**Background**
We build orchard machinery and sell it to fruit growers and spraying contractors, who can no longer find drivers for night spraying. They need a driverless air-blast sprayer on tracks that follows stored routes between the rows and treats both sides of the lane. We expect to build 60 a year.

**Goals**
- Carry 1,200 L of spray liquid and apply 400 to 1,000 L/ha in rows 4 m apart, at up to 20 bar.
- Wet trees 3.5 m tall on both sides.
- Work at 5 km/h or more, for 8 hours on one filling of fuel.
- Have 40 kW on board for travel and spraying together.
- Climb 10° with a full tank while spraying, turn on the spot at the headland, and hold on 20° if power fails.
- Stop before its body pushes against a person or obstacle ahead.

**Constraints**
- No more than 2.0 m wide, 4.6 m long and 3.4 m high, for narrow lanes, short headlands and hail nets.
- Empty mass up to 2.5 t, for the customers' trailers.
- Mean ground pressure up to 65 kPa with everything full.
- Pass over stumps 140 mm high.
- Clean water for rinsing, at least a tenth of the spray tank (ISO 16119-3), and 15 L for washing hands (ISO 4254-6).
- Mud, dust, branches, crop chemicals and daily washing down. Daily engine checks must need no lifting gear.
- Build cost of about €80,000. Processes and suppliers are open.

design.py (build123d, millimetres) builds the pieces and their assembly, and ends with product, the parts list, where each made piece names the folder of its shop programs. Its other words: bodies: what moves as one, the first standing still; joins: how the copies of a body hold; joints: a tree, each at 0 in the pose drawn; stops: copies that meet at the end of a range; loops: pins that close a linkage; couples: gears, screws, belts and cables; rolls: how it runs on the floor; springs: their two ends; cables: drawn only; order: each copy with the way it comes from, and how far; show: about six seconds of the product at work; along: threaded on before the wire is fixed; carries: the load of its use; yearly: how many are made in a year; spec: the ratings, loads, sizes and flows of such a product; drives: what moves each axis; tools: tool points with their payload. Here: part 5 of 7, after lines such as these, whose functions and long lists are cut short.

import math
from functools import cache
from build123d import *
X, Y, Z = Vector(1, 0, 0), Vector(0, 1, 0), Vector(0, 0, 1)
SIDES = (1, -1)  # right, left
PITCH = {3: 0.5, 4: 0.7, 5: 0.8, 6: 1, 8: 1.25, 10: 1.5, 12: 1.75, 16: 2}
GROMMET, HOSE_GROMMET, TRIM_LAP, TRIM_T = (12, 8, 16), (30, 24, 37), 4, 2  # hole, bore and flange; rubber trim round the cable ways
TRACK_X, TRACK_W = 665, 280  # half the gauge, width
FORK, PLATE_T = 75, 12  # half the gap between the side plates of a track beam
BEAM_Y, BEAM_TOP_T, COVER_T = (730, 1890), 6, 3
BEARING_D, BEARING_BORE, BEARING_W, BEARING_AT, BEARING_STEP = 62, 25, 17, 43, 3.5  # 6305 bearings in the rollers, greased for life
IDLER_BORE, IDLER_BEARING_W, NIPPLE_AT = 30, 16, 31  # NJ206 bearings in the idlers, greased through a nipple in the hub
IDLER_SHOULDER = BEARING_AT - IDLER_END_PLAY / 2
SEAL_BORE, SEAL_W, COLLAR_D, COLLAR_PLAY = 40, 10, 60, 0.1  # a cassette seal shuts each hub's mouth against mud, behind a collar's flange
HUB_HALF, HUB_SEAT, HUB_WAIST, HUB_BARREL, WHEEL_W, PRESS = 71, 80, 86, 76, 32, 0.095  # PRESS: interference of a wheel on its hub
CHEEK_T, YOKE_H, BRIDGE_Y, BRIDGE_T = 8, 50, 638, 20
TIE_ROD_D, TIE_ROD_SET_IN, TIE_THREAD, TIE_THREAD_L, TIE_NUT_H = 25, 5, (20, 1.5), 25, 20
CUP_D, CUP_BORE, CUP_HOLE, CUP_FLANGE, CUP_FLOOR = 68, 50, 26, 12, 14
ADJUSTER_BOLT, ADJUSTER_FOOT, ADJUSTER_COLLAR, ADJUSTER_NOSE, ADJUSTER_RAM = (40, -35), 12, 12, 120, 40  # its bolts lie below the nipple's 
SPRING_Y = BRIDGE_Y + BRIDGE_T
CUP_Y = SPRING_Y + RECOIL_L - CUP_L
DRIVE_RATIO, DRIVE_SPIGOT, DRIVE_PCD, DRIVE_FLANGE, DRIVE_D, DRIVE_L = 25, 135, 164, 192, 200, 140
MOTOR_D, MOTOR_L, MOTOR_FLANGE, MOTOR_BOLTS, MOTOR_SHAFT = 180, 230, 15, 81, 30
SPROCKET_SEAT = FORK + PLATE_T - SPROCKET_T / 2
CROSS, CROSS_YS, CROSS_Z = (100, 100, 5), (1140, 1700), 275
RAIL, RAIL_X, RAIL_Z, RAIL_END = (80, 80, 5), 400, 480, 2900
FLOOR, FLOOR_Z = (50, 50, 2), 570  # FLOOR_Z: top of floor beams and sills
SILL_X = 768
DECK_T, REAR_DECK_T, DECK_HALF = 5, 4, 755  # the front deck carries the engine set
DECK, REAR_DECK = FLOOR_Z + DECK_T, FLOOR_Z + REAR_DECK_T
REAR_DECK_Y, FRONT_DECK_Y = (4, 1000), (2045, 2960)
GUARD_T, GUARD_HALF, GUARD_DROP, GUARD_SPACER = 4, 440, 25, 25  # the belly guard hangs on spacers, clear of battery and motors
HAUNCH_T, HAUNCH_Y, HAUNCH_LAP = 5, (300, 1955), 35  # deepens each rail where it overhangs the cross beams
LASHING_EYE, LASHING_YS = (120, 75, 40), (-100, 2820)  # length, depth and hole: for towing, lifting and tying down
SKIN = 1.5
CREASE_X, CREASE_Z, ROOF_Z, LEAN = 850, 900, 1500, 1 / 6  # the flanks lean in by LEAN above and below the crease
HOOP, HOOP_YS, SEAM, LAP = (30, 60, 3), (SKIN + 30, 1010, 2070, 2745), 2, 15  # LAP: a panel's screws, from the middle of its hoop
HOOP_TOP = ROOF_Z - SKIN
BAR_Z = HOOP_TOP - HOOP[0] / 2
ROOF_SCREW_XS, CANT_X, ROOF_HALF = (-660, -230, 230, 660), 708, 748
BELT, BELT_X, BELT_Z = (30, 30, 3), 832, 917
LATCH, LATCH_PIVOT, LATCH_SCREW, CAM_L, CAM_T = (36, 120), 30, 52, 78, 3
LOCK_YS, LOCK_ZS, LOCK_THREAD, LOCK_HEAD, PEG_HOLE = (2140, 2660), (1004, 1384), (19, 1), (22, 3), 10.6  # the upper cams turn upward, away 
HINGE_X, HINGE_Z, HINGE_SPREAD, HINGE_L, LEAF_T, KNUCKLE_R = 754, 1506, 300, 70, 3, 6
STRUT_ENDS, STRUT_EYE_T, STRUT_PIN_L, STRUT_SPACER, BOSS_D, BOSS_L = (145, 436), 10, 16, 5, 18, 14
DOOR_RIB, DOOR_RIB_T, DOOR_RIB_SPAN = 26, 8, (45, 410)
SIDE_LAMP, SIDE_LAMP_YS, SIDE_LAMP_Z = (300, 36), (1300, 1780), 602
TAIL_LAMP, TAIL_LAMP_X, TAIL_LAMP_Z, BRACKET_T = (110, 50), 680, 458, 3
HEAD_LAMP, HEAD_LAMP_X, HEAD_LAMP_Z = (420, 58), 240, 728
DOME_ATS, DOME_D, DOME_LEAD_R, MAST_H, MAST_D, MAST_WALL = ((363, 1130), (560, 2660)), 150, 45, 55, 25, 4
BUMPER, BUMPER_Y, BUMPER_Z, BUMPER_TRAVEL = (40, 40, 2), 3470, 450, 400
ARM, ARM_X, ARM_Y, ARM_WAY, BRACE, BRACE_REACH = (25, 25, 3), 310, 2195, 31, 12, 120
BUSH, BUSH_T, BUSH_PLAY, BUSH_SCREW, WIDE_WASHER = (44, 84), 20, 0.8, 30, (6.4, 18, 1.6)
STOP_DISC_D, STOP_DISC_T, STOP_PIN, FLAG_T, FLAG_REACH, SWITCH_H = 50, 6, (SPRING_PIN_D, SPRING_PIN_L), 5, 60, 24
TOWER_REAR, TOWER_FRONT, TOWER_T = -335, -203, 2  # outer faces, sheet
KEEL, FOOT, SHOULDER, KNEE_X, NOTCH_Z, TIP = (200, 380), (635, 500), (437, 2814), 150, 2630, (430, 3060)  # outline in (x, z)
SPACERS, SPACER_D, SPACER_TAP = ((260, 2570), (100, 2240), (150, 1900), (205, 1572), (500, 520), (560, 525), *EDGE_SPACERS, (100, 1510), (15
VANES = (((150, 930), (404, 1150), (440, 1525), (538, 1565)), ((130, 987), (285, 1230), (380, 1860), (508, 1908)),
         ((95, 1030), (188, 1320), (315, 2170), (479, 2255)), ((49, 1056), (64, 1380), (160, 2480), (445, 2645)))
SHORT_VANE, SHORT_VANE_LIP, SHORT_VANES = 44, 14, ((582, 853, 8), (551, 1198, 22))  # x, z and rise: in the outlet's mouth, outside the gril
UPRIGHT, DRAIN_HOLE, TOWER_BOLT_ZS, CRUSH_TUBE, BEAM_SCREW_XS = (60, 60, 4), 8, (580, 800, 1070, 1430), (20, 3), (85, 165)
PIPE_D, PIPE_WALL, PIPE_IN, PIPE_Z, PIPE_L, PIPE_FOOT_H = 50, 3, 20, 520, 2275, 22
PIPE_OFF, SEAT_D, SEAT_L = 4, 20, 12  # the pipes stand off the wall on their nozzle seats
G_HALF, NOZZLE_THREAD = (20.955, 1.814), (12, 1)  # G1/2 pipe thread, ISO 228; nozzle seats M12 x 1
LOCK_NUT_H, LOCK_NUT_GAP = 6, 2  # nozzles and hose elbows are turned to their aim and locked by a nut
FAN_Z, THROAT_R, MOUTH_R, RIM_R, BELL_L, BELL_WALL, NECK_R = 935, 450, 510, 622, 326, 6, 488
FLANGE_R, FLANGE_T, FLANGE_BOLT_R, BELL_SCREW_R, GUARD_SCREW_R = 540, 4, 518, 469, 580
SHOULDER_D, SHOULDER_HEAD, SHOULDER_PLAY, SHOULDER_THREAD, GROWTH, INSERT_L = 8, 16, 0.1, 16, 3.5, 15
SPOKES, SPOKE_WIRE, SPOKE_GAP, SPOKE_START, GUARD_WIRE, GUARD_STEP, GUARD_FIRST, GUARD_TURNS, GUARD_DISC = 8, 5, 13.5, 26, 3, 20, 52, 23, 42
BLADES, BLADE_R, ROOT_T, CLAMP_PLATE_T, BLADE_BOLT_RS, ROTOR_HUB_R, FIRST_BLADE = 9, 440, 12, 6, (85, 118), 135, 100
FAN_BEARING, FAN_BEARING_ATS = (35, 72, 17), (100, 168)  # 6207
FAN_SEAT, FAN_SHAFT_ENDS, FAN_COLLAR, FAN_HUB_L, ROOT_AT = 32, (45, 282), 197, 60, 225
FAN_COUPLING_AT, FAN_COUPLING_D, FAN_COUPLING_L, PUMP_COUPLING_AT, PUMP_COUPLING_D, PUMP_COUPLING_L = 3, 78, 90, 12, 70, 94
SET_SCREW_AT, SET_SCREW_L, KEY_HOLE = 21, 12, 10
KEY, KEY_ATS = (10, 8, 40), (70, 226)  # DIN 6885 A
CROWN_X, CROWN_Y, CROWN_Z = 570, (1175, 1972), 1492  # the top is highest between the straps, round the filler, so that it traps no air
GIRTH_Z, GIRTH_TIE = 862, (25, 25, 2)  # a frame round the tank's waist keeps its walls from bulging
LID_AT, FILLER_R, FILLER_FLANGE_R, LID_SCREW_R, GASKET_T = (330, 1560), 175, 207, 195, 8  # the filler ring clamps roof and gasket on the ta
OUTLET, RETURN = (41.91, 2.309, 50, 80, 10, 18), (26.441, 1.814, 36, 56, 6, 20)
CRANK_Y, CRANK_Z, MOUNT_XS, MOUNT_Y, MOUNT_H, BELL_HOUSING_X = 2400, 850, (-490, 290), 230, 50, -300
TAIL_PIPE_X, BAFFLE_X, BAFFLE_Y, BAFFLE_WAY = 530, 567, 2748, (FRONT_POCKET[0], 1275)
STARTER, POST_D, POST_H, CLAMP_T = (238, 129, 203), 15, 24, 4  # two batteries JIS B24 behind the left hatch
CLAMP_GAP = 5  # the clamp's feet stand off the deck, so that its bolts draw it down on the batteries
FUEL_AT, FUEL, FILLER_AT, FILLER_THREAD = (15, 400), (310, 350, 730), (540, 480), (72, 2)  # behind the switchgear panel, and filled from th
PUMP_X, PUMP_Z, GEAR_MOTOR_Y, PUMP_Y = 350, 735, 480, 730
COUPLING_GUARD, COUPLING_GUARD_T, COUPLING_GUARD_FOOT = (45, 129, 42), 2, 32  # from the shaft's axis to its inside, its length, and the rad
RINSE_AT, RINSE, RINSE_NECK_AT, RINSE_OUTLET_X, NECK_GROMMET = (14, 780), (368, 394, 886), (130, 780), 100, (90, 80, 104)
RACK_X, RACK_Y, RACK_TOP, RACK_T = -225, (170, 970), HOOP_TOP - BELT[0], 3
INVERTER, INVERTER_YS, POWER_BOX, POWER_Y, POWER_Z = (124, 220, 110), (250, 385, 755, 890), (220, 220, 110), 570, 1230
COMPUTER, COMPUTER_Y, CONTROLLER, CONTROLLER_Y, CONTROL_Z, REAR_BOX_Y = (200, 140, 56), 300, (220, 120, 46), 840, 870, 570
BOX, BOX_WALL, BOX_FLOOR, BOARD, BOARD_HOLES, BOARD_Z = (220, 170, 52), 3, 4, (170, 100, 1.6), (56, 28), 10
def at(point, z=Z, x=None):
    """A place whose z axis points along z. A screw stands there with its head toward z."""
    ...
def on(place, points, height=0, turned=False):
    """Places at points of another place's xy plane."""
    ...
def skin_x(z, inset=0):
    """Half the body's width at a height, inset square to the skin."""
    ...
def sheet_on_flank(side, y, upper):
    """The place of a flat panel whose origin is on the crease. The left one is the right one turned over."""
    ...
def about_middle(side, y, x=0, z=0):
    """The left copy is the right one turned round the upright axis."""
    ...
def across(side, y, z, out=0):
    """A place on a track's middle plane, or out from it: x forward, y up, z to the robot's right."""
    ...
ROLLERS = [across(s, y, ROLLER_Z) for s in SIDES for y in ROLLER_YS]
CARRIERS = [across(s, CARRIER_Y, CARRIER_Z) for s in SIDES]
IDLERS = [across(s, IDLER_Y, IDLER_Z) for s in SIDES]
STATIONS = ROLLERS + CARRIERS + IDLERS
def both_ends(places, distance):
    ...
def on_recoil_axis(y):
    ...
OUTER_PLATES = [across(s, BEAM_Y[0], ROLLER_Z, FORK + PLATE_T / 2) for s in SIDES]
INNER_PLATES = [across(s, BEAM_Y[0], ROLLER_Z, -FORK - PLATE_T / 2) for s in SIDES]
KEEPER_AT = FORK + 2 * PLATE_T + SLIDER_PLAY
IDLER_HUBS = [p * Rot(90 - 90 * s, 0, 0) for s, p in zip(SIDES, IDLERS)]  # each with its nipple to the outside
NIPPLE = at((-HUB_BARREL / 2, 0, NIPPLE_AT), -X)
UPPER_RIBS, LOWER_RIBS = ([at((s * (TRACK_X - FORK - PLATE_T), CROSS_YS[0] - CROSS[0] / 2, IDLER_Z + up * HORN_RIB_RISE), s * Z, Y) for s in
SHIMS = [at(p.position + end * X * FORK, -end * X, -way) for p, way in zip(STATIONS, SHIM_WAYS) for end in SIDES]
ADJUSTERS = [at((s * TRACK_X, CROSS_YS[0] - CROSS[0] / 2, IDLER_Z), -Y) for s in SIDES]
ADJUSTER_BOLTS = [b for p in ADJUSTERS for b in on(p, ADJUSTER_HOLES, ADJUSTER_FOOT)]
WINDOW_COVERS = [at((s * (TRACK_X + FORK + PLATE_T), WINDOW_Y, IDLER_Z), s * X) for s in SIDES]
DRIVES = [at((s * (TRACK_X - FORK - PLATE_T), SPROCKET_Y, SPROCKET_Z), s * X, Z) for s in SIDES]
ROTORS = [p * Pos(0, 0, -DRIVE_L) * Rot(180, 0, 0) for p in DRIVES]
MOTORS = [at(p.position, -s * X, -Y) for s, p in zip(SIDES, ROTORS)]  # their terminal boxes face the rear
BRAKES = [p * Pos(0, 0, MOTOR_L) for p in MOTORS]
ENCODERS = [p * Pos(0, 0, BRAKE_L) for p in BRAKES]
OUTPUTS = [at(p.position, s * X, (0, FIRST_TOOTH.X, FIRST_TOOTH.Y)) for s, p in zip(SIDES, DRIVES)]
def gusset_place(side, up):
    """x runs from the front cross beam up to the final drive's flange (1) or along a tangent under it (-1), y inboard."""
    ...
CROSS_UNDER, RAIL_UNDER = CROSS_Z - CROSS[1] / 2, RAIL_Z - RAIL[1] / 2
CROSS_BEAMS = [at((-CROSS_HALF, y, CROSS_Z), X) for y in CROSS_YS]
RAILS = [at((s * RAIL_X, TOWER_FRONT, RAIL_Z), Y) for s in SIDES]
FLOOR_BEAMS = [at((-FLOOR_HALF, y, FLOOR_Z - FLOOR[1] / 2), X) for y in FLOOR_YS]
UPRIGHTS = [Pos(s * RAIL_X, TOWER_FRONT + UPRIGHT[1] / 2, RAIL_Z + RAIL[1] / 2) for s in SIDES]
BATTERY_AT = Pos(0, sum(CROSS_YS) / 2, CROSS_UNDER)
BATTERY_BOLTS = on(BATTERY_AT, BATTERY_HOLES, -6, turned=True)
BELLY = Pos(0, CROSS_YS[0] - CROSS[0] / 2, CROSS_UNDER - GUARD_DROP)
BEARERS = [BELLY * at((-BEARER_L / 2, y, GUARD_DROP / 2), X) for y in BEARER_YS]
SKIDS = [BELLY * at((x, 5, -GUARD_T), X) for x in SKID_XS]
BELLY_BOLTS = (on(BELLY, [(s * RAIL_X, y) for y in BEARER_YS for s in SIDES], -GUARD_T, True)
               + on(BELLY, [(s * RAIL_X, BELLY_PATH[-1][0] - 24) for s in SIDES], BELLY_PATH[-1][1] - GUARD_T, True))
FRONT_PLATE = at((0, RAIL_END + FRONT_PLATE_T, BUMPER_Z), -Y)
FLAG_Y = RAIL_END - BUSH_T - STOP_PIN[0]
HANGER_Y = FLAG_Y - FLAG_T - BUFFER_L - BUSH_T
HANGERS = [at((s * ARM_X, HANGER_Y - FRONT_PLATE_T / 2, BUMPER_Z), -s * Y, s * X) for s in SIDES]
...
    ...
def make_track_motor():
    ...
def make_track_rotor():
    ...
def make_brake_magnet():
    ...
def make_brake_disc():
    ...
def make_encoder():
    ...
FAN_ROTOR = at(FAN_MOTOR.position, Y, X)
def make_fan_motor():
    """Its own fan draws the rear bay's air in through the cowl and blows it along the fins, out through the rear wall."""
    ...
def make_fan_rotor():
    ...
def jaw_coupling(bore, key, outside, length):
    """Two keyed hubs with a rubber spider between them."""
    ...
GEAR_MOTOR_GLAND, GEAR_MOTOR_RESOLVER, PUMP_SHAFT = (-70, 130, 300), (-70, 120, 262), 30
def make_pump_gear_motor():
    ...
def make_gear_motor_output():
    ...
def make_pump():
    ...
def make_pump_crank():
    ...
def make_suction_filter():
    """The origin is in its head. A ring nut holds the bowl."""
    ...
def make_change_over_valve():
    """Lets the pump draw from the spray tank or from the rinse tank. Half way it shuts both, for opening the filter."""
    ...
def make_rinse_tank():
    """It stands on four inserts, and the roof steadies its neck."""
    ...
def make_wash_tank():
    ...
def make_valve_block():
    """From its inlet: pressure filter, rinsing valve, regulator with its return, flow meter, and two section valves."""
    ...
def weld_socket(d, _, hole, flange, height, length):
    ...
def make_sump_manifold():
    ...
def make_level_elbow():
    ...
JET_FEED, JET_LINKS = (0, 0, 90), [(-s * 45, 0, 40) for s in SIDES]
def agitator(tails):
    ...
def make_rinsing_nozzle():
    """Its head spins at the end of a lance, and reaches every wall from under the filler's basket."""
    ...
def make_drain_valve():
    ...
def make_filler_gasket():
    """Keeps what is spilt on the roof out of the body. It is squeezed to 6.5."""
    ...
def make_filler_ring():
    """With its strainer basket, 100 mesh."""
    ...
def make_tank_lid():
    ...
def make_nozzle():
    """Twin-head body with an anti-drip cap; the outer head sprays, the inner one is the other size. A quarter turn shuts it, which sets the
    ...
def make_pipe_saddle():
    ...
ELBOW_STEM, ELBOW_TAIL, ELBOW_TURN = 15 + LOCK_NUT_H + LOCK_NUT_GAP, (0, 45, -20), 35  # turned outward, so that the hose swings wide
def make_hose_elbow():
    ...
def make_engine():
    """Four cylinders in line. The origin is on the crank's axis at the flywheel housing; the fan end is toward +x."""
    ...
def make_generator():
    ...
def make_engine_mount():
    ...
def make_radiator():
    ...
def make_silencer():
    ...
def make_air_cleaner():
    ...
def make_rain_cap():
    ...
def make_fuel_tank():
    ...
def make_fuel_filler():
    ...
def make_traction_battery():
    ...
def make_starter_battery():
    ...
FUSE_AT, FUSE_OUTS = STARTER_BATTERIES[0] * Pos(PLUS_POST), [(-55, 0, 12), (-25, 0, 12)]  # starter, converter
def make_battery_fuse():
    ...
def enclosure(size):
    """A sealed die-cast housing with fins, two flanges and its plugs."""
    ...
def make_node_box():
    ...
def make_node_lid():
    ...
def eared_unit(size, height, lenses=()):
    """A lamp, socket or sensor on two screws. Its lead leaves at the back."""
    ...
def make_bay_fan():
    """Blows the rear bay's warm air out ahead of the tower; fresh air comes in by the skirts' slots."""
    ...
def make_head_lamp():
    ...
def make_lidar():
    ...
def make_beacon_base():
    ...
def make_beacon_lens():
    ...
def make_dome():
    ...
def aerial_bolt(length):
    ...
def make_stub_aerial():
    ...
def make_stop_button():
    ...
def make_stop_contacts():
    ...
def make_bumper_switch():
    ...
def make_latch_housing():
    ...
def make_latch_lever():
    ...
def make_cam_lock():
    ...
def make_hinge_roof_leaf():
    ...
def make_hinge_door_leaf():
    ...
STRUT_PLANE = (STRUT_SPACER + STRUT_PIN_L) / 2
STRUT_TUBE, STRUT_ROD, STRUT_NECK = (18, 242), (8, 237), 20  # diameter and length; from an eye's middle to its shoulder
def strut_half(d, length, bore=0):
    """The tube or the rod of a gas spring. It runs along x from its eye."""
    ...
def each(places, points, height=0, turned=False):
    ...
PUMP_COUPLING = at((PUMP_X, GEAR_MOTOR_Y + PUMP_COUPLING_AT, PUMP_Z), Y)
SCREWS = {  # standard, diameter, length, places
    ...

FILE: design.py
    "Mount bolt": ("ISO4017", 12, 25, [p * Pos(0, 0, MOUNT_H + ENGINE_FOOT) for p in MOUNTS]),
    "Generator bolt": ("ISO4762", 10, 35, GENERATOR_BOLTS),
    "Front deck bolt": ("ISO4017", 8, 25, FRONT_DECK_BOLTS),
    "Clamp bolt": ("ISO4017", 8, 25, CLAMP_BOLTS),
    "Rear deck bolt": ("ISO4017", 8, 25, REAR_DECK_BOLTS),
    "Rinse tank bolt": ("ISO4017", 8, 16, RINSE_BOLTS),
    "Coupling guard bolt": ("ISO4017", 8, 20, COUPLING_GUARD_BOLTS),
    "Filter bolt": ("ISO4017", 8, 16, on(FILTER_MOUNT, FILTER_HOLES, FOOT_T)),
    "Rack screw": ("ISO4762", 6, 16, RACK_SCREWS),
    "Nose box screw": ("ISO4762", 6, 20, NOSE_BOX_SCREWS),
    "Valve screw": ("ISO4762", 6, 16, VALVE_SCREWS),
    "Board screw": ("ISO7380", 3, 8, each(BOXES, BOARD_SCREW_HOLES, BOARD_Z + BOARD[2])),
    "Lid screw": ("ISO4762", 4, 12, each(BOXES, LID_SCREW_HOLES, BOX[2] + 4)),
    "Firewall screw": ("ISO7380", 6, 16, FIREWALL_SCREWS),
    "Strap screw": ("ISO7380", 6, 16, STRAP_SCREWS),
    "Wall screw": ("ISO7380", 6, 16, WALL_SCREWS),
    "Skirt screw": ("ISO7380", 6, 16, SKIRT_SCREWS),
    "Middle panel screw": ("ISO7380", 6, 16, MIDDLE_SCREWS),
    "Vent panel screw": ("ISO4762", 6, 16, VENT_SCREWS),
    "Roof screw": ("ISO7380", 6, 16, sum(ROOF_SCREWS, [])),
    "Nose screw": ("ISO7380", 6, 16, NOSE_SCREWS),
    "Hinge roof screw": ("ISO7380", 5, 16, HINGE_ROOF_SCREWS),
    "Hinge door screw": ("ISO7380", 5, 16, HINGE_DOOR_SCREWS),
    "Latch screw": ("ISO7380", 4, 12, each(LATCHES, LATCH_HOLES, 4)),
    "Cam screw": ("ISO7380", 5, 10, each(CAMS, [(0, 0)], -CAM_DEEP - CAM_T, True)),
    "Gap sensor screw": ("ISO7380", 5, 16, ear_screws(GAP_SENSORS, GAP_SENSOR)),
    "Side lamp screw": ("ISO7380", 5, 16, ear_screws(SIDE_LAMPS, SIDE_LAMP)),
    "Tail lamp screw": ("ISO7380", 5, 16, ear_screws(TAIL_LAMPS, TAIL_LAMP)),
    "Socket screw": ("ISO7380", 5, 16, ear_screws(SOCKETS, SOCKET)),
    "Nose unit screw": ("ISO7380", 5, 16, ear_screws(HEAD_LAMPS, HEAD_LAMP) + ear_screws([CAMERA_AT], CAMERA) + ear_screws([RADAR_AT], RADAR)),
    "Lidar screw": ("ISO4762", 6, 12, on(LIDAR_AT, LIDAR_HOLES, -SKIN, True)),
    "Beacon screw": ("ISO7380", 5, 16, on(BEACON, BEACON_HOLES, 4)),
    "Cleaner screw": ("ISO7380", 6, 12, on(INTAKE, INTAKE_HOLES)),
    "Tower bolt": ("ISO4017", 12, 80, TOWER_BOLTS),
    "Tower beam screw": ("ISO4017", 6, 16, TOWER_BEAM_SCREWS),
    "Front spacer screw": ("ISO4017", 8, 16, SPACER_FRONT_SCREWS),
    "Rear spacer screw": ("ISO4017", 8, 16, SPACER_REAR_SCREWS),
    "Tower top screw": ("ISO7380", 5, 12, TOP_FRONT_SCREWS + TOP_REAR_SCREWS + CAP_SCREWS),
    "Saddle screw": ("ISO7380", 5, 12, SADDLE_SCREWS),
    "Flange bolt": ("ISO4017", 6, 16, FLANGE_BOLTS),
    "Fan bolt": ("ISO4762", 10, 40, FAN_BOLTS),
    "Coupling screw": ("ISO4026", 8, SET_SCREW_L, [FAN_COUPLING * p for p in set_screws(FAN_SEAT / 2 + SET_SCREW_L, FAN_COUPLING_L)]
                       + [PUMP_COUPLING * p for p in set_screws(PUMP_SHAFT / 2 + SET_SCREW_L, PUMP_COUPLING_L)]),
    "Blade bolt": ("ISO4017", 8, 30, on(FAN, BLADE_HOLES, ROOT_AT + ROOT_T / 2 + CLAMP_PLATE_T)),
}


def frame_member(screw_at):
    """The post, roof bar or cant rail that a panel's screw goes into."""
    x, y, z = screw_at.position
    hoop = min(range(len(HOOP_YS)), key=lambda k: abs(HOOP_YS[k] - y))
    if abs(HOOP_YS[hoop] - y) > HOOP[1]:
        return f"{'Rear' if y < HOOP_YS[1] else 'Front'} cant rail-{1 + (x < 0)}"
    return f"Roof bar-{hoop + 1}" if z > HOOP_TOP - HOOP[0] else f"{'Upper' if z > CREASE_Z else 'Lower'} post-{2 * hoop + 1 + (x < 0)}"


def seats(screws_at, grip, *hosts):
    """(place, host) of the rivet nuts that lie grip under these screws' heads. The hosts share them evenly, in order."""
    return [(p * Pos(0, 0, -grip), hosts[k * len(hosts) // len(screws_at)] if hosts else frame_member(p)) for k, p in enumerate(screws_at)]


TIP_SCREWS = [(TOP_REAR_SCREWS if behind else TOP_FRONT_SCREWS)[4 * k + 2:4 * k + 4] for k in (0, 1) for behind in (False, True)]
TIP_NAMES = [f"Tip plate-{k + 1}" for k in range(len(TIP_PLATES))]
NUT_SEATS = {
    "Beam nut": seats(ADJUSTER_BOLTS, ADJUSTER_FOOT, "Rear cross beam-1") + seats(BATTERY_BOLTS[1::2], 6, "Rear cross beam-1")
    + seats(BATTERY_BOLTS[::2], 6, "Front cross beam-1") + seats(BELLY_BOLTS[:4], GUARD_T + GUARD_DROP, "Rear cross beam-1", "Front cross beam-1")
    + seats(BELLY_BOLTS[4:], GUARD_T + GUARD_DROP, "Rail-1", "Rail-2"),
    "Deck nut": seats(REAR_DECK_BOLTS, FOOT_T, "Rear deck-1") + seats(FRONT_DECK_BOLTS, FOOT_T, "Front deck-1") + seats(CLAMP_BOLTS, CLAMP_GAP + CLAMP_T, "Front deck-1")
    + seats(COUPLING_GUARD_BOLTS, COUPLING_GUARD_T, "Rear deck-1"),
    "Small deck nut": seats(NOSE_BOX_SCREWS, 4, "Front deck-1") + seats(NOSE_SCREWS[4:], SKIN, "Front deck-1") + seats(EARTH_SCREWS[1:], 1, "Front deck-1"),
    "Frame nut": seats(RACK_SCREWS, 4, "Switchgear panel-1") + seats(EARTH_SCREWS[:1], 1, "Switchgear panel-1") + seats(VALVE_SCREWS, 4, "Valve stand-1")
    + seats(FIREWALL_SCREWS + WALL_SCREWS + SKIRT_SCREWS + MIDDLE_SCREWS + sum(ROOF_SCREWS, []) + NOSE_SCREWS[:4] + STRAP_SCREWS[::2], SKIN)
    + seats(VENT_SCREWS, 0) + seats(STRAP_SCREWS[1::2], 2 * SKIN) + seats(TOWER_BEAM_SCREWS, TOWER_T, "Tower beam-1"),
    "Sheet nut": seats(HINGE_ROOF_SCREWS, LEAF_T + SKIN) + seats(HINGE_DOOR_SCREWS, LEAF_T, "Right door-1", "Left door-1")
    + seats(SCREWS["Gap sensor screw"][3], 4, "Sensor well-1", "Sensor well-2") + seats(SCREWS["Side lamp screw"][3], 4, "Middle panel-1", "Middle panel-2")
    + seats(SCREWS["Tail lamp screw"][3], 4, "Right tail bracket-1", "Left tail bracket-1") + seats(SCREWS["Socket screw"][3], 4, "Rear wall-1")
    + seats(SCREWS["Nose unit screw"][3], 4, "Nose front-1", "Well back-1") + seats(SCREWS["Beacon screw"][3], 4, "Front roof-1")
    + seats(SADDLE_SCREWS, 2, "Tower rear wall-1") + seats(sum(TIP_SCREWS, []), TOWER_T, *TIP_NAMES) + seats(CAP_SCREWS, TOWER_T, *TIP_NAMES)
    + seats([p for k in (0, 4) for p in TOP_FRONT_SCREWS[k:k + 2] + TOP_REAR_SCREWS[k:k + 2]], TOWER_T, "Notch channel-1", "Notch channel-2"),
}

TRIMS = {  # size, wall, places
    "Fan way trim": (REAR_DECK_WAYS[0][2:], REAR_DECK_T, [Pos(*REAR_DECK_WAYS[0][:2], REAR_DECK)]),
    "Main way trim": (REAR_DECK_WAYS[1][2:], REAR_DECK_T, [Pos(*REAR_DECK_WAYS[1][:2], REAR_DECK)]),
    "Fuel way trim": (FUEL_WAY[2:], REAR_DECK_T, [Pos(*FUEL_WAY[:2], REAR_DECK)]),
    "Hose way trim": (SUCTION_WAYS[0][2:], REAR_DECK_T, [Pos(*way[:2], REAR_DECK) for way in SUCTION_WAYS]),
    "Small way trim": (FEED_WAY[2:], DECK_T, [Pos(*FEED_WAY[:2], DECK)]),
    "Square way trim": (FRONT_DECK_WAYS[0][2:], DECK_T, [Pos(*FRONT_DECK_WAYS[k][:2], DECK) for k in (0, 2, 3)]),
    "Short slot trim": (BOX_SLOT[2:], RACK_T, [on_rack(*slot[:2]) for slot in (BOX_SLOT, PUMP_SLOT)]),
    "Long slot trim": (AERIAL_SLOT[2:], RACK_T, [on_rack(*AERIAL_SLOT[:2])]),
}
GROMMETS = ([at((FIREWALL_WAY[0], FIREWALL.position.Y - SKIN, FIREWALL_WAY[1]), -Y), at((BAFFLE_X, *BAFFLE_WAY), X)]
            + [Pos(x - DOME_LEAD_R, y, ROOF_Z) for x, y in DOME_ATS])
HOSE_GROMMETS = [at((x, 0, z), -Y) for x, z in HOSE_WAYS]
DOOR_RIBS = [p * Pos(0, 0, -DOOR_RIB_T / 2) * Rot(90 - 90 * s * end, 0, 0) for p, (s, end) in zip(STRUT_HEADS, STRUT_SITES)]
ROLLER_BEARINGS, IDLER_BEARINGS = both_ends(ROLLERS + CARRIERS, BEARING_AT), both_ends(IDLERS, BEARING_AT)
SEALS = both_ends(STATIONS, HUB_HALF - SEAL_W)
FAN_BEARINGS = [FAN * Pos(0, 0, z) for z in FAN_BEARING_ATS]
ELBOWS = [p * Pos(0, 0, -PIPE_FOOT_H - LOCK_NUT_H - LOCK_NUT_GAP) * Rot(0, 0, -s * ELBOW_TURN) for s, p in zip(SIDES, PIPES)]
NOZZLE_HEADS = [p * Pos(0, 0, LOCK_NUT_H + LOCK_NUT_GAP) for p in NOZZLE_PLACES]


def copies(piece, places):
    return [place * piece for place in places]


def screws(name):
    return copies(screw(*SCREWS[name][:3]), SCREWS[name][3])


def rivet_nuts(name):
    return copies(rivet_nut(name), [place for place, _ in NUT_SEATS[name]])


def trims(name):
    size, t, places = TRIMS[name]
    return copies(edge_trim(*size, t), places)


if __name__ == "__main__":
    assembly = Compound(children=[
        *copies(make_rear_cross_beam(), CROSS_BEAMS[:1]),  # Rear cross beam
        *copies(make_front_cross_beam(), CROSS_BEAMS[1:]),  # Front cross beam
        *copies(make_inner_plate(), INNER_PLATES),  # Inner plate
        *copies(make_outer_plate(), OUTER_PLATES),  # Outer plate
        *copies(make_beam_top(), [Pos(s * TRACK_X, BEAM_Y[0], CROSS_Z + CROSS[1] / 2) for s in SIDES]),  # Beam top
        *copies(make_idler_horn(), [p * Pos(0, 0, k * (FORK + 1.5 * PLATE_T)) for p in IDLERS for k in SIDES]),  # Idler horn
        *copies(make_upper_horn_rib(), UPPER_RIBS),  # Upper horn rib
        *copies(make_lower_horn_rib(), LOWER_RIBS),  # Lower horn rib
        *copies(make_drive_gusset(), [gusset_place(s, -1) for s in SIDES]),  # Drive gusset
        *copies(make_short_gusset(), [gusset_place(s, 1) for s in SIDES]),  # Short gusset
        *copies(make_rail_post(), [Pos(s * RAIL_X, y, CROSS_Z + CROSS[1] / 2) for s in SIDES for y in CROSS_YS]),  # Rail post
        *copies(make_rail(), RAILS),  # Rail
        *copies(make_rail_haunch(), [at((s * (RAIL_X + (RAIL[0] + HAUNCH_T) / 2), CROSS_YS[0], CROSS_Z + CROSS[1] / 2), X, Y) for s in SIDES]),  # Rail haunch
        *copies(make_lashing_eye(), [at((s * RAIL_X, y, RAIL_UNDER), X, Y) for s in SIDES for y in LASHING_YS]),  # Lashing eye
        *copies(make_floor_beam(), FLOOR_BEAMS),  # Floor beam
        *copies(make_sill(), [at((s * SILL_X, SKIN, FLOOR_Z - FLOOR[1] / 2), Y) for s in SIDES]),  # Sill
        FRONT_PLATE * make_front_plate(),  # Front plate-1
        *copies(make_guide_hanger(), HANGERS),  # Guide hanger
        Pos(0, REAR_DECK_Y[0], FLOOR_Z) * make_rear_deck(),  # Rear deck-1
        Pos(0, FRONT_DECK_Y[0], FLOOR_Z) * make_front_deck(),  # Front deck-1
        *copies(make_cradle_rib(), CRADLE_RIBS),  # Cradle rib
        *copies(make_tank_cradle(), CRADLES),  # Tank cradle
        RACK * make_switchgear_panel(),  # Switchgear panel-1
        STAND * make_valve_stand(),  # Valve stand-1
        *copies(make_lower_post(), LOWER_POSTS),  # Lower post
        *copies(make_upper_post(), UPPER_POSTS),  # Upper post
        *copies(make_roof_bar(), ROOF_BARS),  # Roof bar
        *copies(make_rear_cant_rail(), [along_bay(0, s, CANT_X, BAR_Z, Z) for s in SIDES]),  # Rear cant rail
        *copies(make_front_cant_rail(), [along_bay(2, s, CANT_X, BAR_Z, Z) for s in SIDES]),  # Front cant rail
        *copies(make_belt_rail(), [along_bay(0, s, BELT_X, BELT_Z, X) for s in SIDES] + [along_bay(0, 1, RACK_X + 6, BAR_Z, X)]),  # Belt rail
        at((RACK_X + RACK_T + BELT[0] / 2, RACK_Y[0] + 2 * RACK_T, POWER_Z), Y) * make_panel_stiffener(),  # Panel stiffener-1
        *copies(make_girth_rail(), [at((-GIRTH_HALF, y, GIRTH_Z), X, Z) for y in HOOP_YS[1:3]]),  # Girth rail
        *copies(make_girth_tie(), [along_bay(1, s, skin_x(GIRTH_Z, SKIN + 1 + GIRTH_TIE[0] / 2), GIRTH_Z, (1, 0, -LEAN)) for s in SIDES]),  # Girth tie
        DRAIN * make_drain_tab(),  # Drain tab-1
        FILTER_MOUNT * make_filter_hanger(),  # Filter hanger-1
        *copies(make_strut_boss(), STRUT_FEET),  # Strut boss
        BAFFLE * make_air_baffle(),  # Air baffle-1
        *copies(make_upright(), UPRIGHTS),  # Upright
        *copies(make_upright_cap(), [Pos(p.position.X, p.position.Y, HOOP_TOP) for p in UPRIGHTS]),  # Upright cap
        *copies(make_crush_tube(), each(TOWER_BOLTS, [(0, 0)], -TOWER_T, True)),  # Crush tube
        *copies(make_tower_tie(), [at((s * RAIL_X, TOWER_FRONT + UPRIGHT[1], BAR_Z), Y, Z) for s in SIDES]),  # Tower tie
        TOWER_BEAM * make_tower_beam(),  # Tower beam-1
        FAN_MOTOR * make_fan_bridge(),  # Fan bridge-1
        TAIL_BRACKET * make_right_tail_bracket(),  # Right tail bracket-1
        TAIL_BRACKET * make_left_tail_bracket(),  # Left tail bracket-1
        BELLY * make_belly_guard(),  # Belly guard-1
        *copies(make_guard_spacer(), each(BELLY_BOLTS, [(0, 0)], -GUARD_T, True)),  # Guard spacer
        *copies(make_guard_bearer(), BEARERS),  # Guard bearer
        *copies(make_skid(), SKIDS),  # Skid
        *copies(make_roller_hub(), ROLLERS),  # Roller hub
        *copies(make_roller_wheel(), both_ends(ROLLERS, HUB_HALF - WHEEL_W / 2)),  # Roller wheel
        *copies(make_carrier_hub(), CARRIERS),  # Carrier hub
        *copies(make_idler_hub(), IDLER_HUBS),  # Idler hub
        *copies(make_grease_nipple(), [p * NIPPLE for p in IDLER_HUBS]),  # Grease nipple
        *copies(make_carrier_wheel(), CARRIERS),  # Carrier wheel
        *copies(make_idler_wheel(), IDLERS),  # Idler wheel
        *copies(make_roller_axle(), ROLLERS + CARRIERS),  # Roller axle
        *copies(make_idler_axle(), IDLERS),  # Idler axle
        *copies(sleeve(BEARING_BORE, 36.6, BEARING_W), ROLLER_BEARINGS),  # Roller bearing inner
        *copies(sleeve(36.7, BEARING_D, BEARING_W), ROLLER_BEARINGS),  # Roller bearing outer
        *copies(sleeve(IDLER_BORE, 37.5, IDLER_BEARING_W), IDLER_BEARINGS),  # Idler bearing inner
        *copies(sleeve(37.6, BEARING_D, IDLER_BEARING_W), both_ends(IDLERS, IDLER_SHOULDER)),  # Idler bearing outer
        *copies(make_seal_case(), SEALS),  # Seal case
        *copies(make_seal_sleeve(), SEALS),  # Seal sleeve
        *copies(make_dirt_collar(), both_ends(ROLLERS + CARRIERS, BEARING_AT + BEARING_W)),  # Dirt collar
        *copies(make_idler_collar(), both_ends(IDLERS, BEARING_AT + IDLER_BEARING_W)),  # Idler collar
        *copies(make_shim(), SHIMS),  # Shim
        *copies(make_yoke_cheek(), both_ends(IDLERS, FORK)),  # Yoke cheek
        *copies(make_idler_slider(), both_ends(IDLERS, FORK + CHEEK_T)),  # Idler slider
        *copies(make_slider_keeper(), both_ends(IDLERS, KEEPER_AT)),  # Slider keeper
        *copies(make_yoke_bridge(), on_recoil_axis(BRIDGE_Y)),  # Yoke bridge
        *copies(make_tie_rod(), on_recoil_axis(BRIDGE_Y + TIE_ROD_SET_IN)),  # Tie rod
        *copies(make_recoil_spring(), on_recoil_axis(SPRING_Y)),  # Recoil spring
        *copies(make_spring_cup(), on_recoil_axis(CUP_Y)),  # Spring cup
        *copies(nut(TIE_THREAD[0], 30, TIE_NUT_H), on_recoil_axis(CUP_Y + CUP_FLOOR)),  # Tie nut
        *copies(make_track_adjuster(), ADJUSTERS),  # Track adjuster
        *copies(make_window_cover(), WINDOW_COVERS),  # Window cover
        *copies(make_reducer_case(), DRIVES),  # Reducer case
        *copies(make_reducer_output(), OUTPUTS),  # Reducer output
        *copies(make_reducer_sun(), DRIVES),  # Reducer sun
        *copies(make_track_motor(), MOTORS),  # Track motor
        *copies(make_track_rotor(), ROTORS),  # Track rotor
        *copies(make_brake_magnet(), BRAKES),  # Brake magnet
        *copies(make_brake_disc(), [p * Pos(0, 0, MOTOR_L) for p in ROTORS]),  # Brake disc
        *copies(make_encoder(), ENCODERS),  # Encoder
        *copies(make_sprocket(), [p * Pos(0, 0, SPROCKET_SEAT) for p in OUTPUTS]),  # Sprocket
        *copies(make_track(), [across(s, 0, 0) for s in SIDES]),  # Track
        Pos(0, BUMPER_Y, BUMPER_Z) * make_bumper_bar(),  # Bumper bar-1
        *copies(make_bumper_arm(), on_arms(ARM_Y)),  # Bumper arm
        *copies(make_bumper_brace(), [at((s * (ARM_X - ARM[0] / 2), ARM_Y + ARM_L - BRACE_REACH, BUMPER_Z), Y - s * X, -s * X - Y) for s in SIDES]),  # Bumper brace
        *copies(make_tube_plug(), [bumper_end(s) for s in SIDES]),  # Tube plug
        *copies(make_guide_bush(), BUSHES),  # Guide bush
        *copies(sleeve(*WIDE_WASHER), BUSH_WASHERS),  # Bush washer
        *copies(make_stop_disc(), on_arms(FRONT_PLATE.position.Y + BUMPER_TRAVEL)),  # Stop disc
        *copies(make_spring_pin_pin(), [p * at((STOP_PIN[1] / 2, 0, 0), X, Y) for p in on_arms(FLAG_Y + STOP_PIN[0] / 2)]),  # Stop pin
        *copies(make_switch_flag(), on_arms(FLAG_Y - FLAG_T)),  # Switch flag
        *copies(make_bumper_spring(), on_arms(HANGER_Y + BUSH_T)),  # Bumper spring
        *copies(make_bumper_switch(), SWITCHES),  # Bumper switch
        BATTERY_AT * make_traction_battery(),  # Traction battery-1
        *copies(make_engine_mount(), MOUNTS),  # Engine mount
        *copies(lock_nut(12), each(MOUNTS, [(0, 0)], -DECK_T, True)),  # Mount nut
        ENGINE * make_engine(),  # Engine-1
        ENGINE * make_generator(),  # Generator-1
        RADIATOR * make_radiator(),  # Radiator-1
        SILENCER * make_silencer(),  # Silencer-1
        INTAKE * make_air_cleaner(),  # Air cleaner-1
        INTAKE * make_rain_cap(),  # Rain cap-1
        STARTER_TRAY * make_battery_tray(),  # Battery tray-1
        *copies(make_starter_battery(), STARTER_BATTERIES),  # Starter battery
        STARTER_TRAY * make_battery_clamp(),  # Battery clamp-1
        FUSE_AT * make_battery_fuse(),  # Battery fuse-1
        FUEL_TANK * make_fuel_tank(),  # Fuel tank-1
        FILLER * make_fuel_filler(),  # Fuel filler-1
        FILLER * Pos(0, 0, -SKIN) * Rot(180, 0, 0) * nut(FILLER_THREAD[0], 85, 12),  # Filler nut-1
        *copies(enclosure(INVERTER), INVERTERS),  # Inverter
        POWER * enclosure(POWER_BOX),  # Power module-1
        NAVIGATION * enclosure(COMPUTER),  # Navigation computer-1
        MOTION * enclosure(CONTROLLER),  # Motion controller-1
        *copies(make_node_box(), BOXES),  # Node box
        *copies(make_node_board(), [p * Pos(0, 0, BOARD_Z) for p in BOXES]),  # Node board
        *copies(make_node_lid(), [p * Pos(0, 0, BOX[2]) for p in BOXES]),  # Node lid
        TANK * make_right_tank_cell(),  # Right tank cell-1
        TANK * make_left_tank_cell(),  # Left tank cell-1
        *copies(make_tank_strap(), STRAPS),  # Tank strap
        *copies(weld_socket(*OUTLET), OUTLETS),  # Outlet nut
        SUMPS[0] * make_sump_manifold(),  # Sump manifold-1
        SUMPS[1] * make_level_elbow(),  # Level elbow-1
        DRAIN * make_drain_valve(),  # Outlet valve-1
        DRAIN * Pos(0, 0, -BRACKET_T) * Rot(180, 0, 0) * nut(RETURN[0], 36, 12),  # Drain nut-1
        *copies(weld_socket(*RETURN), RETURNS),  # Agitator nut
        JETS[0] * agitator([JET_FEED, JET_LINKS[0]]),  # Agitator jet-1
        JETS[1] * agitator(JET_LINKS[1:]),  # Agitator elbow-1
        JETS[2] * make_rinsing_nozzle(),  # Rinsing nozzle-1
        Pos(*LID_AT, CROWN_Z) * make_filler_gasket(),  # Filler gasket-1
        LID * make_filler_ring(),  # Filler ring-1
        *copies(make_tapping_screw(), on(LID, LID_HOLES, 4)),  # Filler screw
        LID * make_tank_lid(),  # Tank lid-1
        FILTER * make_suction_filter(),  # Suction filter-1
        CHANGE_OVER * make_change_over_valve(),  # Change-over valve-1
        RINSE_TANK * make_rinse_tank(),  # Rinse tank-1
        RINSE_NECK * grommet(*NECK_GROMMET),  # Neck grommet-1
        WASH_TANK * make_wash_tank(),  # Hand-wash tank-1
        GEAR_MOTOR * make_pump_gear_motor(),  # Pump gear motor-1
        GEAR_MOTOR * make_gear_motor_output(),  # Gear motor output-1
        PUMP_COUPLING * jaw_coupling(PUMP_SHAFT, 8, PUMP_COUPLING_D, PUMP_COUPLING_L),  # Pump coupling-1
        COUPLING_GUARD_AT * make_coupling_guard(),  # Coupling guard-1
        PUMP * make_pump(),  # Pump-1
        at((PUMP_X, PUMP_Y, PUMP_Z), -Y) * make_pump_crank(),  # Pump crank-1
        VALVES * make_valve_block(),  # Valve block-1
        FIREWALL * make_firewall(),  # Firewall-1
        REAR_WALL * make_rear_wall(),  # Rear wall-1
        BAY_FAN * make_bay_fan(),  # Bay fan-1
        *copies(make_rear_skirt(), [sheet_on_flank(s, HOOP_YS[0], False) for s in SIDES]),  # Rear skirt
        *copies(make_middle_panel(), [about_middle(s, BAYS[1][0], CREASE_X, CREASE_Z) for s in SIDES]),  # Middle panel
        *copies(make_vent_panel(), [sheet_on_flank(s, HOOP_YS[2], True) for s in SIDES]),  # Vent panel
        LEDGE * make_drip_ledge(),  # Drip ledge-1
        HATCH * make_right_hatch(),  # Right hatch-1
        Pos(-2 * CREASE_X, 0, 0) * HATCH * make_left_hatch(),  # Left hatch-1
        DOORS[0] * make_right_door(),  # Right door-1
        DOORS[1] * make_left_door(),  # Left door-1
        *copies(make_door_rib(), DOOR_RIBS),  # Door rib

        *copies(strut_half(*STRUT_TUBE, STRUT_ROD[0] + 0.1), each(STRUT_HEADS, [(0, 0)], STRUT_PLANE)),  # Strut tube
        *copies(strut_half(*STRUT_ROD), [p * Pos(0, 0, STRUT_PLANE) * Rot(0, 0, 180) for p in STRUT_FEET]),  # Strut rod
        *copies(sleeve(8.2, 14, STRUT_SPACER), STRUT_HEADS + STRUT_FEET),  # Strut spacer
        *copies(make_strut_pin(), STRUT_HEADS + STRUT_FEET),  # Strut pin
        *copies(make_button_well(), DOOR_WELLS),  # Button well
        *copies(make_sensor_well(), GAP_SENSORS),  # Sensor well
        *copies(eared_unit(GAP_SENSOR, 30, [(0, 34)]), GAP_SENSORS),  # Gap sensor
        *copies(make_latch_housing(), LATCHES),  # Latch housing
        *copies(make_latch_lever(), [p * Pos(0, -LATCH_PIVOT, 0) for p in LATCHES]),  # Latch lever
        *copies(make_latch_cam(), [p * Pos(0, 0, -CAM_DEEP - CAM_T) for p in CAMS]),  # Latch cam
        *copies(lock_nut(4), each(LATCHES, LATCH_HOLES, -SKIN, True)),  # Latch nut
        *copies(make_cam_lock(), LOCKS),  # Cam lock
        *copies(nut(LOCK_THREAD[0], 22, 4), each(LOCKS, [(0, 0)], -SKIN, True)),  # Cam lock nut
        *copies(make_hinge_roof_leaf(), HINGES),  # Hinge roof leaf
        *copies(make_hinge_door_leaf(), HINGES),  # Hinge door leaf
        ROOFS[0] * make_rear_roof(),  # Rear roof-1
        ROOFS[1] * make_middle_roof(),  # Middle roof-1
        ROOFS[2] * make_front_roof(),  # Front roof-1
        NOSE * make_nose_front(),  # Nose front-1
        NOSE * make_right_cheek(),  # Right cheek-1
        NOSE * make_left_cheek(),  # Left cheek-1
        *copies(make_well_half(), [WELL_BACK * Rot(0, 0, turn) for turn in (0, 180)]),  # Well half
        WELL_BACK * make_well_back(),  # Well back-1
        LIDAR_AT * make_lidar_shelf(),  # Lidar shelf-1
        LIDAR_AT * make_lidar(),  # Lidar-1
        CAMERA_AT * eared_unit(CAMERA, 46, [(-80, 26), (80, 26)]),  # Camera-1
        RADAR_AT * eared_unit(RADAR, 32),  # Radar-1
        *copies(make_head_lamp(), HEAD_LAMPS),  # Head lamp
        *copies(eared_unit(SIDE_LAMP, 14), SIDE_LAMPS),  # Side lamp
        *copies(eared_unit(TAIL_LAMP, 26), TAIL_LAMPS),  # Tail lamp
        *copies(eared_unit(SOCKET, 24, [(0, 30)]), SOCKETS),  # Service socket
        *copies(make_stop_button(), STOPS),  # Stop button
        *copies(make_stop_contacts(), STOPS),  # Stop contacts
        BEACON * make_beacon_base(),  # Beacon base-1
        BEACON * make_beacon_lens(),  # Beacon lens-1
        *copies(make_dome(), DOMES),  # Satellite dome
        Pos(*DOME_ATS[0], ROOF_Z) * make_aerial_mast(),  # Aerial mast-1
        at((*DOME_ATS[0], HOOP_TOP), -Z) * aerial_bolt(76.2),  # Long aerial bolt-1
        at((*DOME_ATS[1], HOOP_TOP), -Z) * aerial_bolt(19.05),  # Short aerial bolt-1
        STUBS[0] * make_stub_aerial(),  # Modem aerial-1
        STUBS[1] * make_stub_aerial(),  # Radio aerial-1
        *copies(nut(12, 18, 10.8), each(STUBS, [(0, 0)], -SKIN, True)),  # Aerial nut
        *copies(make_eye_bolt(), EYES),  # Eye bolt
        *copies(lock_nut(10), each(EYES, [(0, 0)], -SKIN, True)),  # Eye nut
        FRONT_WALL * make_tower_front_wall(),  # Tower front wall-1
        REAR_TOWER_WALL * make_tower_rear_wall(),  # Tower rear wall-1
        Pos(0, VANE_Y, KEEL[1] + 8) * make_tower_floor(),  # Tower floor-1
        *copies(make_first_vane(), [about_middle(s, VANE_Y, *VANES[0][0]) for s in SIDES]),  # First vane
        *copies(make_second_vane(), [about_middle(s, VANE_Y, *VANES[1][0]) for s in SIDES]),  # Second vane
        *copies(make_third_vane(), [about_middle(s, VANE_Y, *VANES[2][0]) for s in SIDES]),  # Third vane
        *copies(make_fourth_vane(), [about_middle(s, VANE_Y, *VANES[3][0]) for s in SIDES]),  # Fourth vane
        *copies(make_short_vane(), [about_middle(s, VANE_Y, x, z) * Rot(0, -rise, 0) for s in SIDES for x, z, rise in SHORT_VANES]),  # Short vane
        *copies(make_outlet_grille(), GRILLES),  # Outlet grille
        *copies(make_tower_spacer(), on(on_tower(TOWER_FRONT - TOWER_T), mirrored(SPACERS))),  # Tower spacer
        *copies(make_notch_channel(), NOTCHES),  # Notch channel
        *copies(make_tip_cap(), TIP_CAPS),  # Tip cap
        *copies(make_tip_plate(), TIP_PLATES),  # Tip plate
        *copies(lock_nut(12), on(on_tower(TOWER_FRONT + UPRIGHT[1]), mirrored([(RAIL_X, z) for z in TOWER_BOLT_ZS]), turned=True)),  # Tower nut
        *copies(make_spray_pipe(), PIPES),  # Spray pipe
        *copies(make_pipe_cap(), [p * Pos(0, 0, PIPE_L) for p in PIPES]),  # Pipe cap
        *copies(make_pipe_foot(), PIPES),  # Pipe foot
        *copies(make_hose_elbow(), ELBOWS),  # Hose elbow
        *copies(nut(G_HALF[0], 27, LOCK_NUT_H), each(ELBOWS, [(0, 0)], LOCK_NUT_GAP)),  # Elbow nut
        *copies(make_nozzle_seat(), each(NOZZLE_PLACES, [(0, 0)], -TOWER_T)),  # Nozzle seat
        *copies(make_nozzle(), NOZZLE_HEADS),  # Nozzle
        *copies(nut(NOZZLE_THREAD[0], 19, LOCK_NUT_H), NOZZLE_PLACES),  # Nozzle nut
        *copies(make_pipe_saddle(), SADDLES),  # Pipe saddle
        FLANGE * make_ring_flange(),  # Ring flange-1
        *copies(lock_nut(6), on(FLANGE, FLANGE_HOLES, FLANGE_T)),  # Flange nut
        BELL * make_fan_ring(),  # Fan ring-1
        *copies(make_insert(), on(BELL, BELL_HOLES, 0, True) + on(GUARD, GUARD_HOLES)),  # Ring insert
        *copies(make_guard_spoke(), [GUARD * Rot(0, 0, 360 * k / SPOKES) * Pos(0, 0, SPOKE_WIRE / 2) for k in range(SPOKES)]),  # Guard spoke
        GUARD * Pos(0, 0, -GUARD_WIRE / 2) * make_guard_spiral(),  # Guard spiral-1
        GUARD * Pos(0, 0, -GUARD_WIRE) * make_guard_disc(),  # Guard disc-1
        *copies(shoulder_bolt(SPOKE_WIRE), on(GUARD, GUARD_HOLES)),  # Guard bolt
        FAN_MOTOR * make_fan_motor(),  # Fan motor-1
        FAN_ROTOR * make_fan_rotor(),  # Fan rotor-1
        FAN * make_fan_housing(),  # Fan housing-1
        *copies(sleeve(FAN_BEARING[0], 46, FAN_BEARING[2]), FAN_BEARINGS),  # Fan bearing inner
        *copies(sleeve(46.1, FAN_BEARING[1], FAN_BEARING[2]), FAN_BEARINGS),  # Fan bearing outer
        FAN * make_fan_shaft(),  # Fan shaft-1
        FAN * Pos(0, 0, FAN_BEARING_ATS[0] - EXTERNAL_CIRCLIP_T) * make_external_circlip_ring(),  # Circlip-1
        *copies(make_key(), [FAN * at((FAN_SEAT / 2 - 5, 0, z), X, Z) for z in KEY_ATS]),  # Key
        FAN_COUPLING * jaw_coupling(FAN_SEAT, KEY[0], FAN_COUPLING_D, FAN_COUPLING_L),  # Fan coupling-1
        *screws("Coupling screw"),  # Coupling screw
        FAN * Pos(0, 0, FAN_COLLAR) * make_fan_hub(),  # Fan hub-1
        *copies(make_fan_blade(), BLADE_PLACES),  # Fan blade
        FAN * Pos(0, 0, ROOT_AT + ROOT_T / 2) * make_blade_clamp(),  # Blade clamp-1
        FAN * Pos(0, 0, FAN_COLLAR + FAN_HUB_L) * sleeve(25, 44, 4),  # Hub washer-1
        FAN * Pos(0, 0, FAN_COLLAR + FAN_HUB_L + 4) * nut(24, 36, 15),  # Hub nut-1
        *copies(grommet(*GROMMET), GROMMETS),  # Grommet
        *copies(grommet(*HOSE_GROMMET), HOSE_GROMMETS),  # Hose grommet
        *trims("Fan way trim"),  # Fan way trim
        *trims("Main way trim"),  # Main way trim
        *trims("Fuel way trim"),  # Fuel way trim
        *trims("Hose way trim"),  # Hose way trim
        *trims("Small way trim"),  # Small way trim
        *trims("Square way trim"),  # Square way trim
        *trims("Short slot trim"),  # Short slot trim
        *trims("Long slot trim"),  # Long slot trim
        *rivet_nuts("Beam nut"),  # Beam nut
        *rivet_nuts("Deck nut"),  # Deck nut
        *rivet_nuts("Small deck nut"),  # Small deck nut
        *rivet_nuts("Frame nut"),  # Frame nut
        *rivet_nuts("Sheet nut"),  # Sheet nut
        *screws("Bush screw"),  # Bush screw
        *copies(make_earth_lug(), EARTH_LUGS),  # Earth lug
        *screws("Earth screw"),  # Earth screw
        *screws("Bay fan screw"),  # Bay fan screw
        *screws("Roller bolt"),  # Roller bolt
        *screws("Idler bolt"),  # Idler bolt
        *screws("Adjuster bolt"),  # Adjuster bolt
        *screws("Cover bolt"),  # Cover bolt
        *screws("Drive bolt"),  # Drive bolt
        *screws("Motor bolt"),  # Motor bolt
        *screws("Brake screw"),  # Brake screw
        *screws("Encoder screw"),  # Encoder screw
        *screws("Sprocket bolt"),  # Sprocket bolt
        *screws("Battery bolt"),  # Battery bolt
        *screws("Belly bolt"),  # Belly bolt
        *screws("Switch screw"),  # Switch screw
        *screws("Mount bolt"),  # Mount bolt
        *screws("Generator bolt"),  # Generator bolt
        *screws("Front deck bolt"),  # Front deck bolt
        *screws("Clamp bolt"),  # Clamp bolt
        *screws("Rear deck bolt"),  # Rear deck bolt
        *screws("Rinse tank bolt"),  # Rinse tank bolt
        *screws("Coupling guard bolt"),  # Coupling guard bolt
        *screws("Filter bolt"),  # Filter bolt
        *screws("Rack screw"),  # Rack screw
        *screws("Nose box screw"),  # Nose box screw
        *screws("Valve screw"),  # Valve screw
        *screws("Board screw"),  # Board screw
        *screws("Lid screw"),  # Lid screw
        *screws("Firewall screw"),  # Firewall screw
        *screws("Strap screw"),  # Strap screw
        *screws("Wall screw"),  # Wall screw
        *screws("Skirt screw"),  # Skirt screw
        *screws("Middle panel screw"),  # Middle panel screw
        *screws("Vent panel screw"),  # Vent panel screw
        *screws("Roof screw"),  # Roof screw
        *screws("Nose screw"),  # Nose screw
        *screws("Hinge roof screw"),  # Hinge roof screw
        *screws("Hinge door screw"),  # Hinge door screw
        *screws("Latch screw"),  # Latch screw
        *screws("Cam screw"),  # Cam screw
        *screws("Gap sensor screw"),  # Gap sensor screw
        *screws("Side lamp screw"),  # Side lamp screw
        *screws("Tail lamp screw"),  # Tail lamp screw
        *screws("Socket screw"),  # Socket screw
        *screws("Nose unit screw"),  # Nose unit screw
        *screws("Lidar screw"),  # Lidar screw
        *screws("Beacon screw"),  # Beacon screw
        *screws("Cleaner screw"),  # Cleaner screw
        *screws("Tower bolt"),  # Tower bolt
        *screws("Tower beam screw"),  # Tower beam screw
        *screws("Front spacer screw"),  # Front spacer screw
        *screws("Rear spacer screw"),  # Rear spacer screw
        *screws("Tower top screw"),  # Tower top screw
        *screws("Saddle screw"),  # Saddle screw
        *screws("Flange bolt"),  # Flange bolt
        *copies(shoulder_bolt(FLANGE_T), on(BELL, BELL_HOLES, 0, True)),  # Ring screw
        *screws("Fan bolt"),  # Fan bolt
        *screws("Blade bolt"),  # Blade bolt
    ])


# ======================================================================== Product

def n(name, *numbers):
    """Copies by number."""
    return [f"{name}-{k}" for k in numbers or (1,)]


def upto(name, last, first=1):
    return n(name, *range(first, last + 1))


def share(name, count, k):
    """The k-th lot (from 0) of count copies."""
    return upto(name, (k + 1) * count, k * count + 1)


def made(material, finish, *names, **more):
    return {name: {"folder": name.lower().replace(" ", "_"), "material": material, "finish": finish, **more} for name in names}


def bought(what, material, finish, grams, *threads, **more):
    return {"bought": what, "material": material, "finish": finish, "grams": grams, **({"threads": sum(threads, [])} if threads else {}), **more}


def thread(d, z0, z1, points=((0, 0),), male=False, pitch=None):
    return [{"male": male, "d": d, "pitch": pitch or PITCH[d], "from": [u, v, z0], "to": [u, v, z1]} for u, v in points]


def hub_threads(bore, outside, length):
    return [{"male": False, "d": 8, "pitch": PITCH[8], "from": list(a.position), "to": list(b.position)}
            for a, b in zip(set_screws(outside / 2 - 8, length), set_screws(bore / 2, length))]


FRAME, BODY, TOWER = "#23272e paint", "#c9c9c2 paint", "#4c566a paint"
REDUCER = f"planetary reducer {DRIVE_RATIO}:1, 2,000 N m, flange output on taper rollers with a metal face seal, and a disconnect for towing"
TRACK_MOTOR = "permanent-magnet motor 10 kW, 3,200 rpm, 30 N m, 75 peak, 300 V, with thermistor"
FAN_DRIVE = "permanent-magnet motor 15 kW, 1,800 rpm, 80 N m, 160 peak, 300 V, face B14, cooled by its own fan and cowl (IC411), with resolver and thermistor"
PUMP_DRIVE = "permanent-magnet gear motor 4 kW, 5.5:1, 540 rpm, 70 N m, 140 peak, 300 V, with resolver and thermistor"
BRAKE = "spring-applied disc brake 40 N m, 24 V 50 W, sealed"  # 0.45 g laden: it holds on 25 degrees, and the rear stays down
DIAPHRAGM_PUMP = "diaphragm pump 90 L/min, 20 bar, 540 rpm, with damper and relief valve"
NODE_BOX = "die-cast enclosure 220 x 170 x 56, IP66, with twelve glands and plugs for the spare ones"
GAS_SPRING, ROLLER_BEARING = "gas spring with eyes 8/18, stroke 200, length 485, 150 N", "sealed ball bearing 6305-2RS C4, 25 x 62 x 17"
DOOR_HINGE, LEVER_LATCH, BEACON_LAMP = "stainless stop hinge 70 mm, stops at 100 degrees", "flush lever latch 120 x 36, quarter turn", "LED beacon 24 V 10 W on a stalk"
FAN_BALL_BEARING = "sealed ball bearing 6207-2RS C3, 35 x 72 x 17"
IDLER_BEARING = "cylindrical roller bearing NJ206 E C4, 30 x 62 x 16"
MUD_SEAL = f"cassette seal {SEAL_BORE} x {BEARING_D} x {SEAL_W} for mud, NBR lips on a sleeve of its own, lets spent grease out"
NOZZLE = "twin-head anti-drip nozzle M12 x 1 with sealing lock nut, ceramic discs 0.8 and 1.2"
HOSE_ELBOW = "adjustable hose elbow G1/2 with lock nut, sealing ring and flushing cock, hose tail 13, 40 bar"
ENGINE_TAPS = [{"male": False, "d": 10, "pitch": 1.5, "from": [0, p.Y, p.Z], "to": [26, p.Y, p.Z]} for p in ((ENGINE.inverse() * b).position for b in GENERATOR_BOLTS)]
OUTLET_STEM, RETURN_STEM = (thread(socket[0], 0, 2 - socket[5], male=True, pitch=socket[1]) for socket in (OUTLET, RETURN))

PIECES = {
    **made("structural steel S355", FRAME, "Rear cross beam", "Front cross beam", "Inner plate", "Outer plate", "Beam top", "Idler horn", "Rail post", "Rail",
           "Drive gusset", "Yoke cheek", "Yoke bridge", "Upright", "Rail haunch", "Lashing eye"),
    **made("structural steel S355", FRAME, "Tie rod", threads=thread(TIE_THREAD[0], TIE_ROD_L + 3, TIE_ROD_L + TIE_THREAD_L, male=True, pitch=TIE_THREAD[1])),
    **made("mild steel S235", FRAME, "Floor beam", "Sill", "Front plate", "Rear deck", "Front deck", "Tank cradle", "Switchgear panel", "Valve stand",
           "Lower post", "Upper post", "Roof bar", "Rear cant rail", "Front cant rail", "Belt rail", "Tower tie", "Tower beam", "Fan bridge",
           "Guide hanger", "Crush tube", "Strut boss", "Air baffle", "Right tail bracket", "Left tail bracket", "Belly guard", "Window cover", "Tank strap", "Battery tray", "Battery clamp",
           "Guard spacer", "Upright cap", "Girth rail", "Girth tie", "Panel stiffener", "Drain tab", "Sensor well"),
    **made("steel C45", "black paint", "Roller hub", "Idler hub", "Carrier wheel"),
    **made("ductile iron", "black paint", "Roller wheel", "Idler wheel"),
    **made("steel C45", "blackened steel", "Roller axle"),
    **made("steel C45", "blackened steel", "Fan shaft", threads=thread(FAN_THREAD[0], FAN_THREAD_AT + 3, FAN_SHAFT_ENDS[1], male=True, pitch=FAN_THREAD[1])),
    **made("free-cutting steel 11SMnPb30", "zinc steel", "Dirt collar", "Spring cup"),
    **made("mild steel S235", "zinc steel", "Switch flag"),
    **made("mild steel S235", BODY, "Door rib"),
    **made("wear steel 450 HB", "black paint", "Sprocket"),
    **made("brass C360", "brass", "Idler slider"),
    **made("acetal (POM)", "black plastic", "Guide bush"),
    **made("mild steel S235", "#9aa0a6 paint", "Bumper bar", "Bumper brace", "Stop disc"),
    **made("structural steel S355", "#9aa0a6 paint", "Bumper arm"),
    **made("spring steel", "zinc steel", "Recoil spring"),
    **made("spring steel", "black paint", "Bumper spring"),
    **made("steel DC01", BODY, "Rear wall", "Rear skirt", "Middle panel", "Vent panel", "Drip ledge", "Right hatch", "Left hatch", "Right door", "Left door",
           "Button well", "Rear roof", "Middle roof", "Front roof", "Nose front", "Right cheek", "Left cheek", "Well half", "Well back", "Lidar shelf"),
    **made("galvanised steel DX51D", "zinc steel", "Firewall"),
    **made("structural steel S355", TOWER, "Tower front wall", "Tower rear wall"),  # branches strike them
    **made("steel DC01", TOWER, "Tower floor", "First vane", "Second vane", "Third vane", "Fourth vane", "Short vane",
           "Outlet grille", "Notch channel", "Tip cap"),
    **made("stainless steel 304", "stainless steel", "Tip plate", "Tower spacer", "Spray pipe", "Pipe cap", "Latch cam", "Aerial mast", "Guard spoke", "Guard spiral", "Guard disc"),
    **made("stainless steel 304", "stainless steel", "Pipe foot", threads=thread(G_HALF[0], -PIPE_FOOT_H, 4, pitch=G_HALF[1])),
    **made("stainless steel 304", "stainless steel", "Nozzle seat", threads=thread(NOZZLE_THREAD[0], 0, -SEAT_L, pitch=NOZZLE_THREAD[1])),
    **made("HDPE", "#e8e6da plastic", "Right tank cell", "Left tank cell"),
    **made("HDPE", "#d2322d plastic", "Fan ring"),
    **made("mild steel S235", "#d2322d paint", "Ring flange"),
    **made("PA6-GF30", "#c4c6bc plastic", "Fan blade"),
    **made("aluminium 6061-T6", "aluminium", "Fan hub", "Fan housing", "Blade clamp"),
    **made("FR4", "green plastic", "Node board"),
    **made("structural steel S355", FRAME, "Upper horn rib", "Lower horn rib", "Short gusset", "Guard bearer"),
    **made("wear steel 450 HB", FRAME, "Skid"),
    **made("mild steel S235", FRAME, "Cradle rib", "Filter hanger"),
    **made("steel C45", "black paint", "Carrier hub"),
    **made("steel C45", "blackened steel", "Idler axle"),
    **made("free-cutting steel 11SMnPb30", "zinc steel", "Idler collar"),
    **made("structural steel S355", "zinc steel", "Slider keeper"),
    **made("galvanised steel DX51D", "zinc steel", "Coupling guard"),
    **{name: {"bought": f"{standard} M{d}x{length}"} for name, (standard, d, length, _) in SCREWS.items()},
    **{name: {"bought": f"ISO10511 M{d}"} for name, d in (("Mount nut", 12), ("Tower nut", 12), ("Eye nut", 10), ("Flange nut", 6), ("Latch nut", 4))},
    **{name: bought(f"knurled steel rivet nut M{d} with a small head, for walls of {grip}, as set", "zinc steel", "zinc steel", grams, thread(d, threaded - length, -length))
       for name, (d, length, threaded, grip, grams) in RIVET_NUTS.items()},
    **{name: bought(f"rubber edge trim for {t} mm sheet, {2 * sum(size)} long", "rubber EPDM", "black rubber", round(0.1 * sum(size))) for name, (size, t, _) in TRIMS.items()},
    **{name: bought(f"push-in grommet with a tapered lip, {hole} x {bore}, for sheet of {SKIN}", "rubber", "black rubber", grams, flexible=True)
       for name, (hole, bore, _), grams in (("Grommet", GROMMET, 1), ("Hose grommet", HOSE_GROMMET, 4), ("Neck grommet", NECK_GROMMET, 22))},
    "Aerial nut": {"bought": "ISO4032 M12"},
    "Stop pin": bought(f"slotted spring pin ISO 8752 {STOP_PIN[0]} x {STOP_PIN[1]}, heavy duty, 42.76 kN", "spring steel", "zinc steel", 8.9),
    "Hub washer": {"bought": "ISO7089 M24"},
    "Bush washer": bought("wide washer ISO 7093, 6.4 x 18 x 1.6", "steel", "zinc steel", 3),
    "Ring insert": bought("slotted rivet nut M6 for plastics, for walls of 0.5-7, as set", "zinc steel", "zinc steel", 5, thread(6, -BELL_WALL, -INSERT_L)),
    "Filler screw": {"bought": "TAPPING 3.9x25"},
    "Roller bearing inner": bought(ROLLER_BEARING, "bearing steel", "steel", 80),
    "Roller bearing outer": bought(ROLLER_BEARING, "bearing steel", "steel", 150),
    "Idler bearing inner": bought(IDLER_BEARING, "bearing steel", "steel", 60),
    "Idler bearing outer": bought(IDLER_BEARING, "bearing steel", "steel", 140),
    "Seal case": bought(MUD_SEAL, "steel", "black rubber", 55),
    "Seal sleeve": bought(MUD_SEAL, "stainless steel", "stainless steel", 25),
    "Grease nipple": bought("grease nipple DIN 71412 A M6", "steel", "zinc steel", 3, thread(6, 0, -5.5, male=True)),
    "Shim": bought("slotted shim 50 x 50, slot 13, from a set of 0.5 to 1.5, chosen to fill the gap", "stainless steel", "stainless steel", 16),
    "Fan bearing inner": bought(FAN_BALL_BEARING, "bearing steel", "steel", 110),
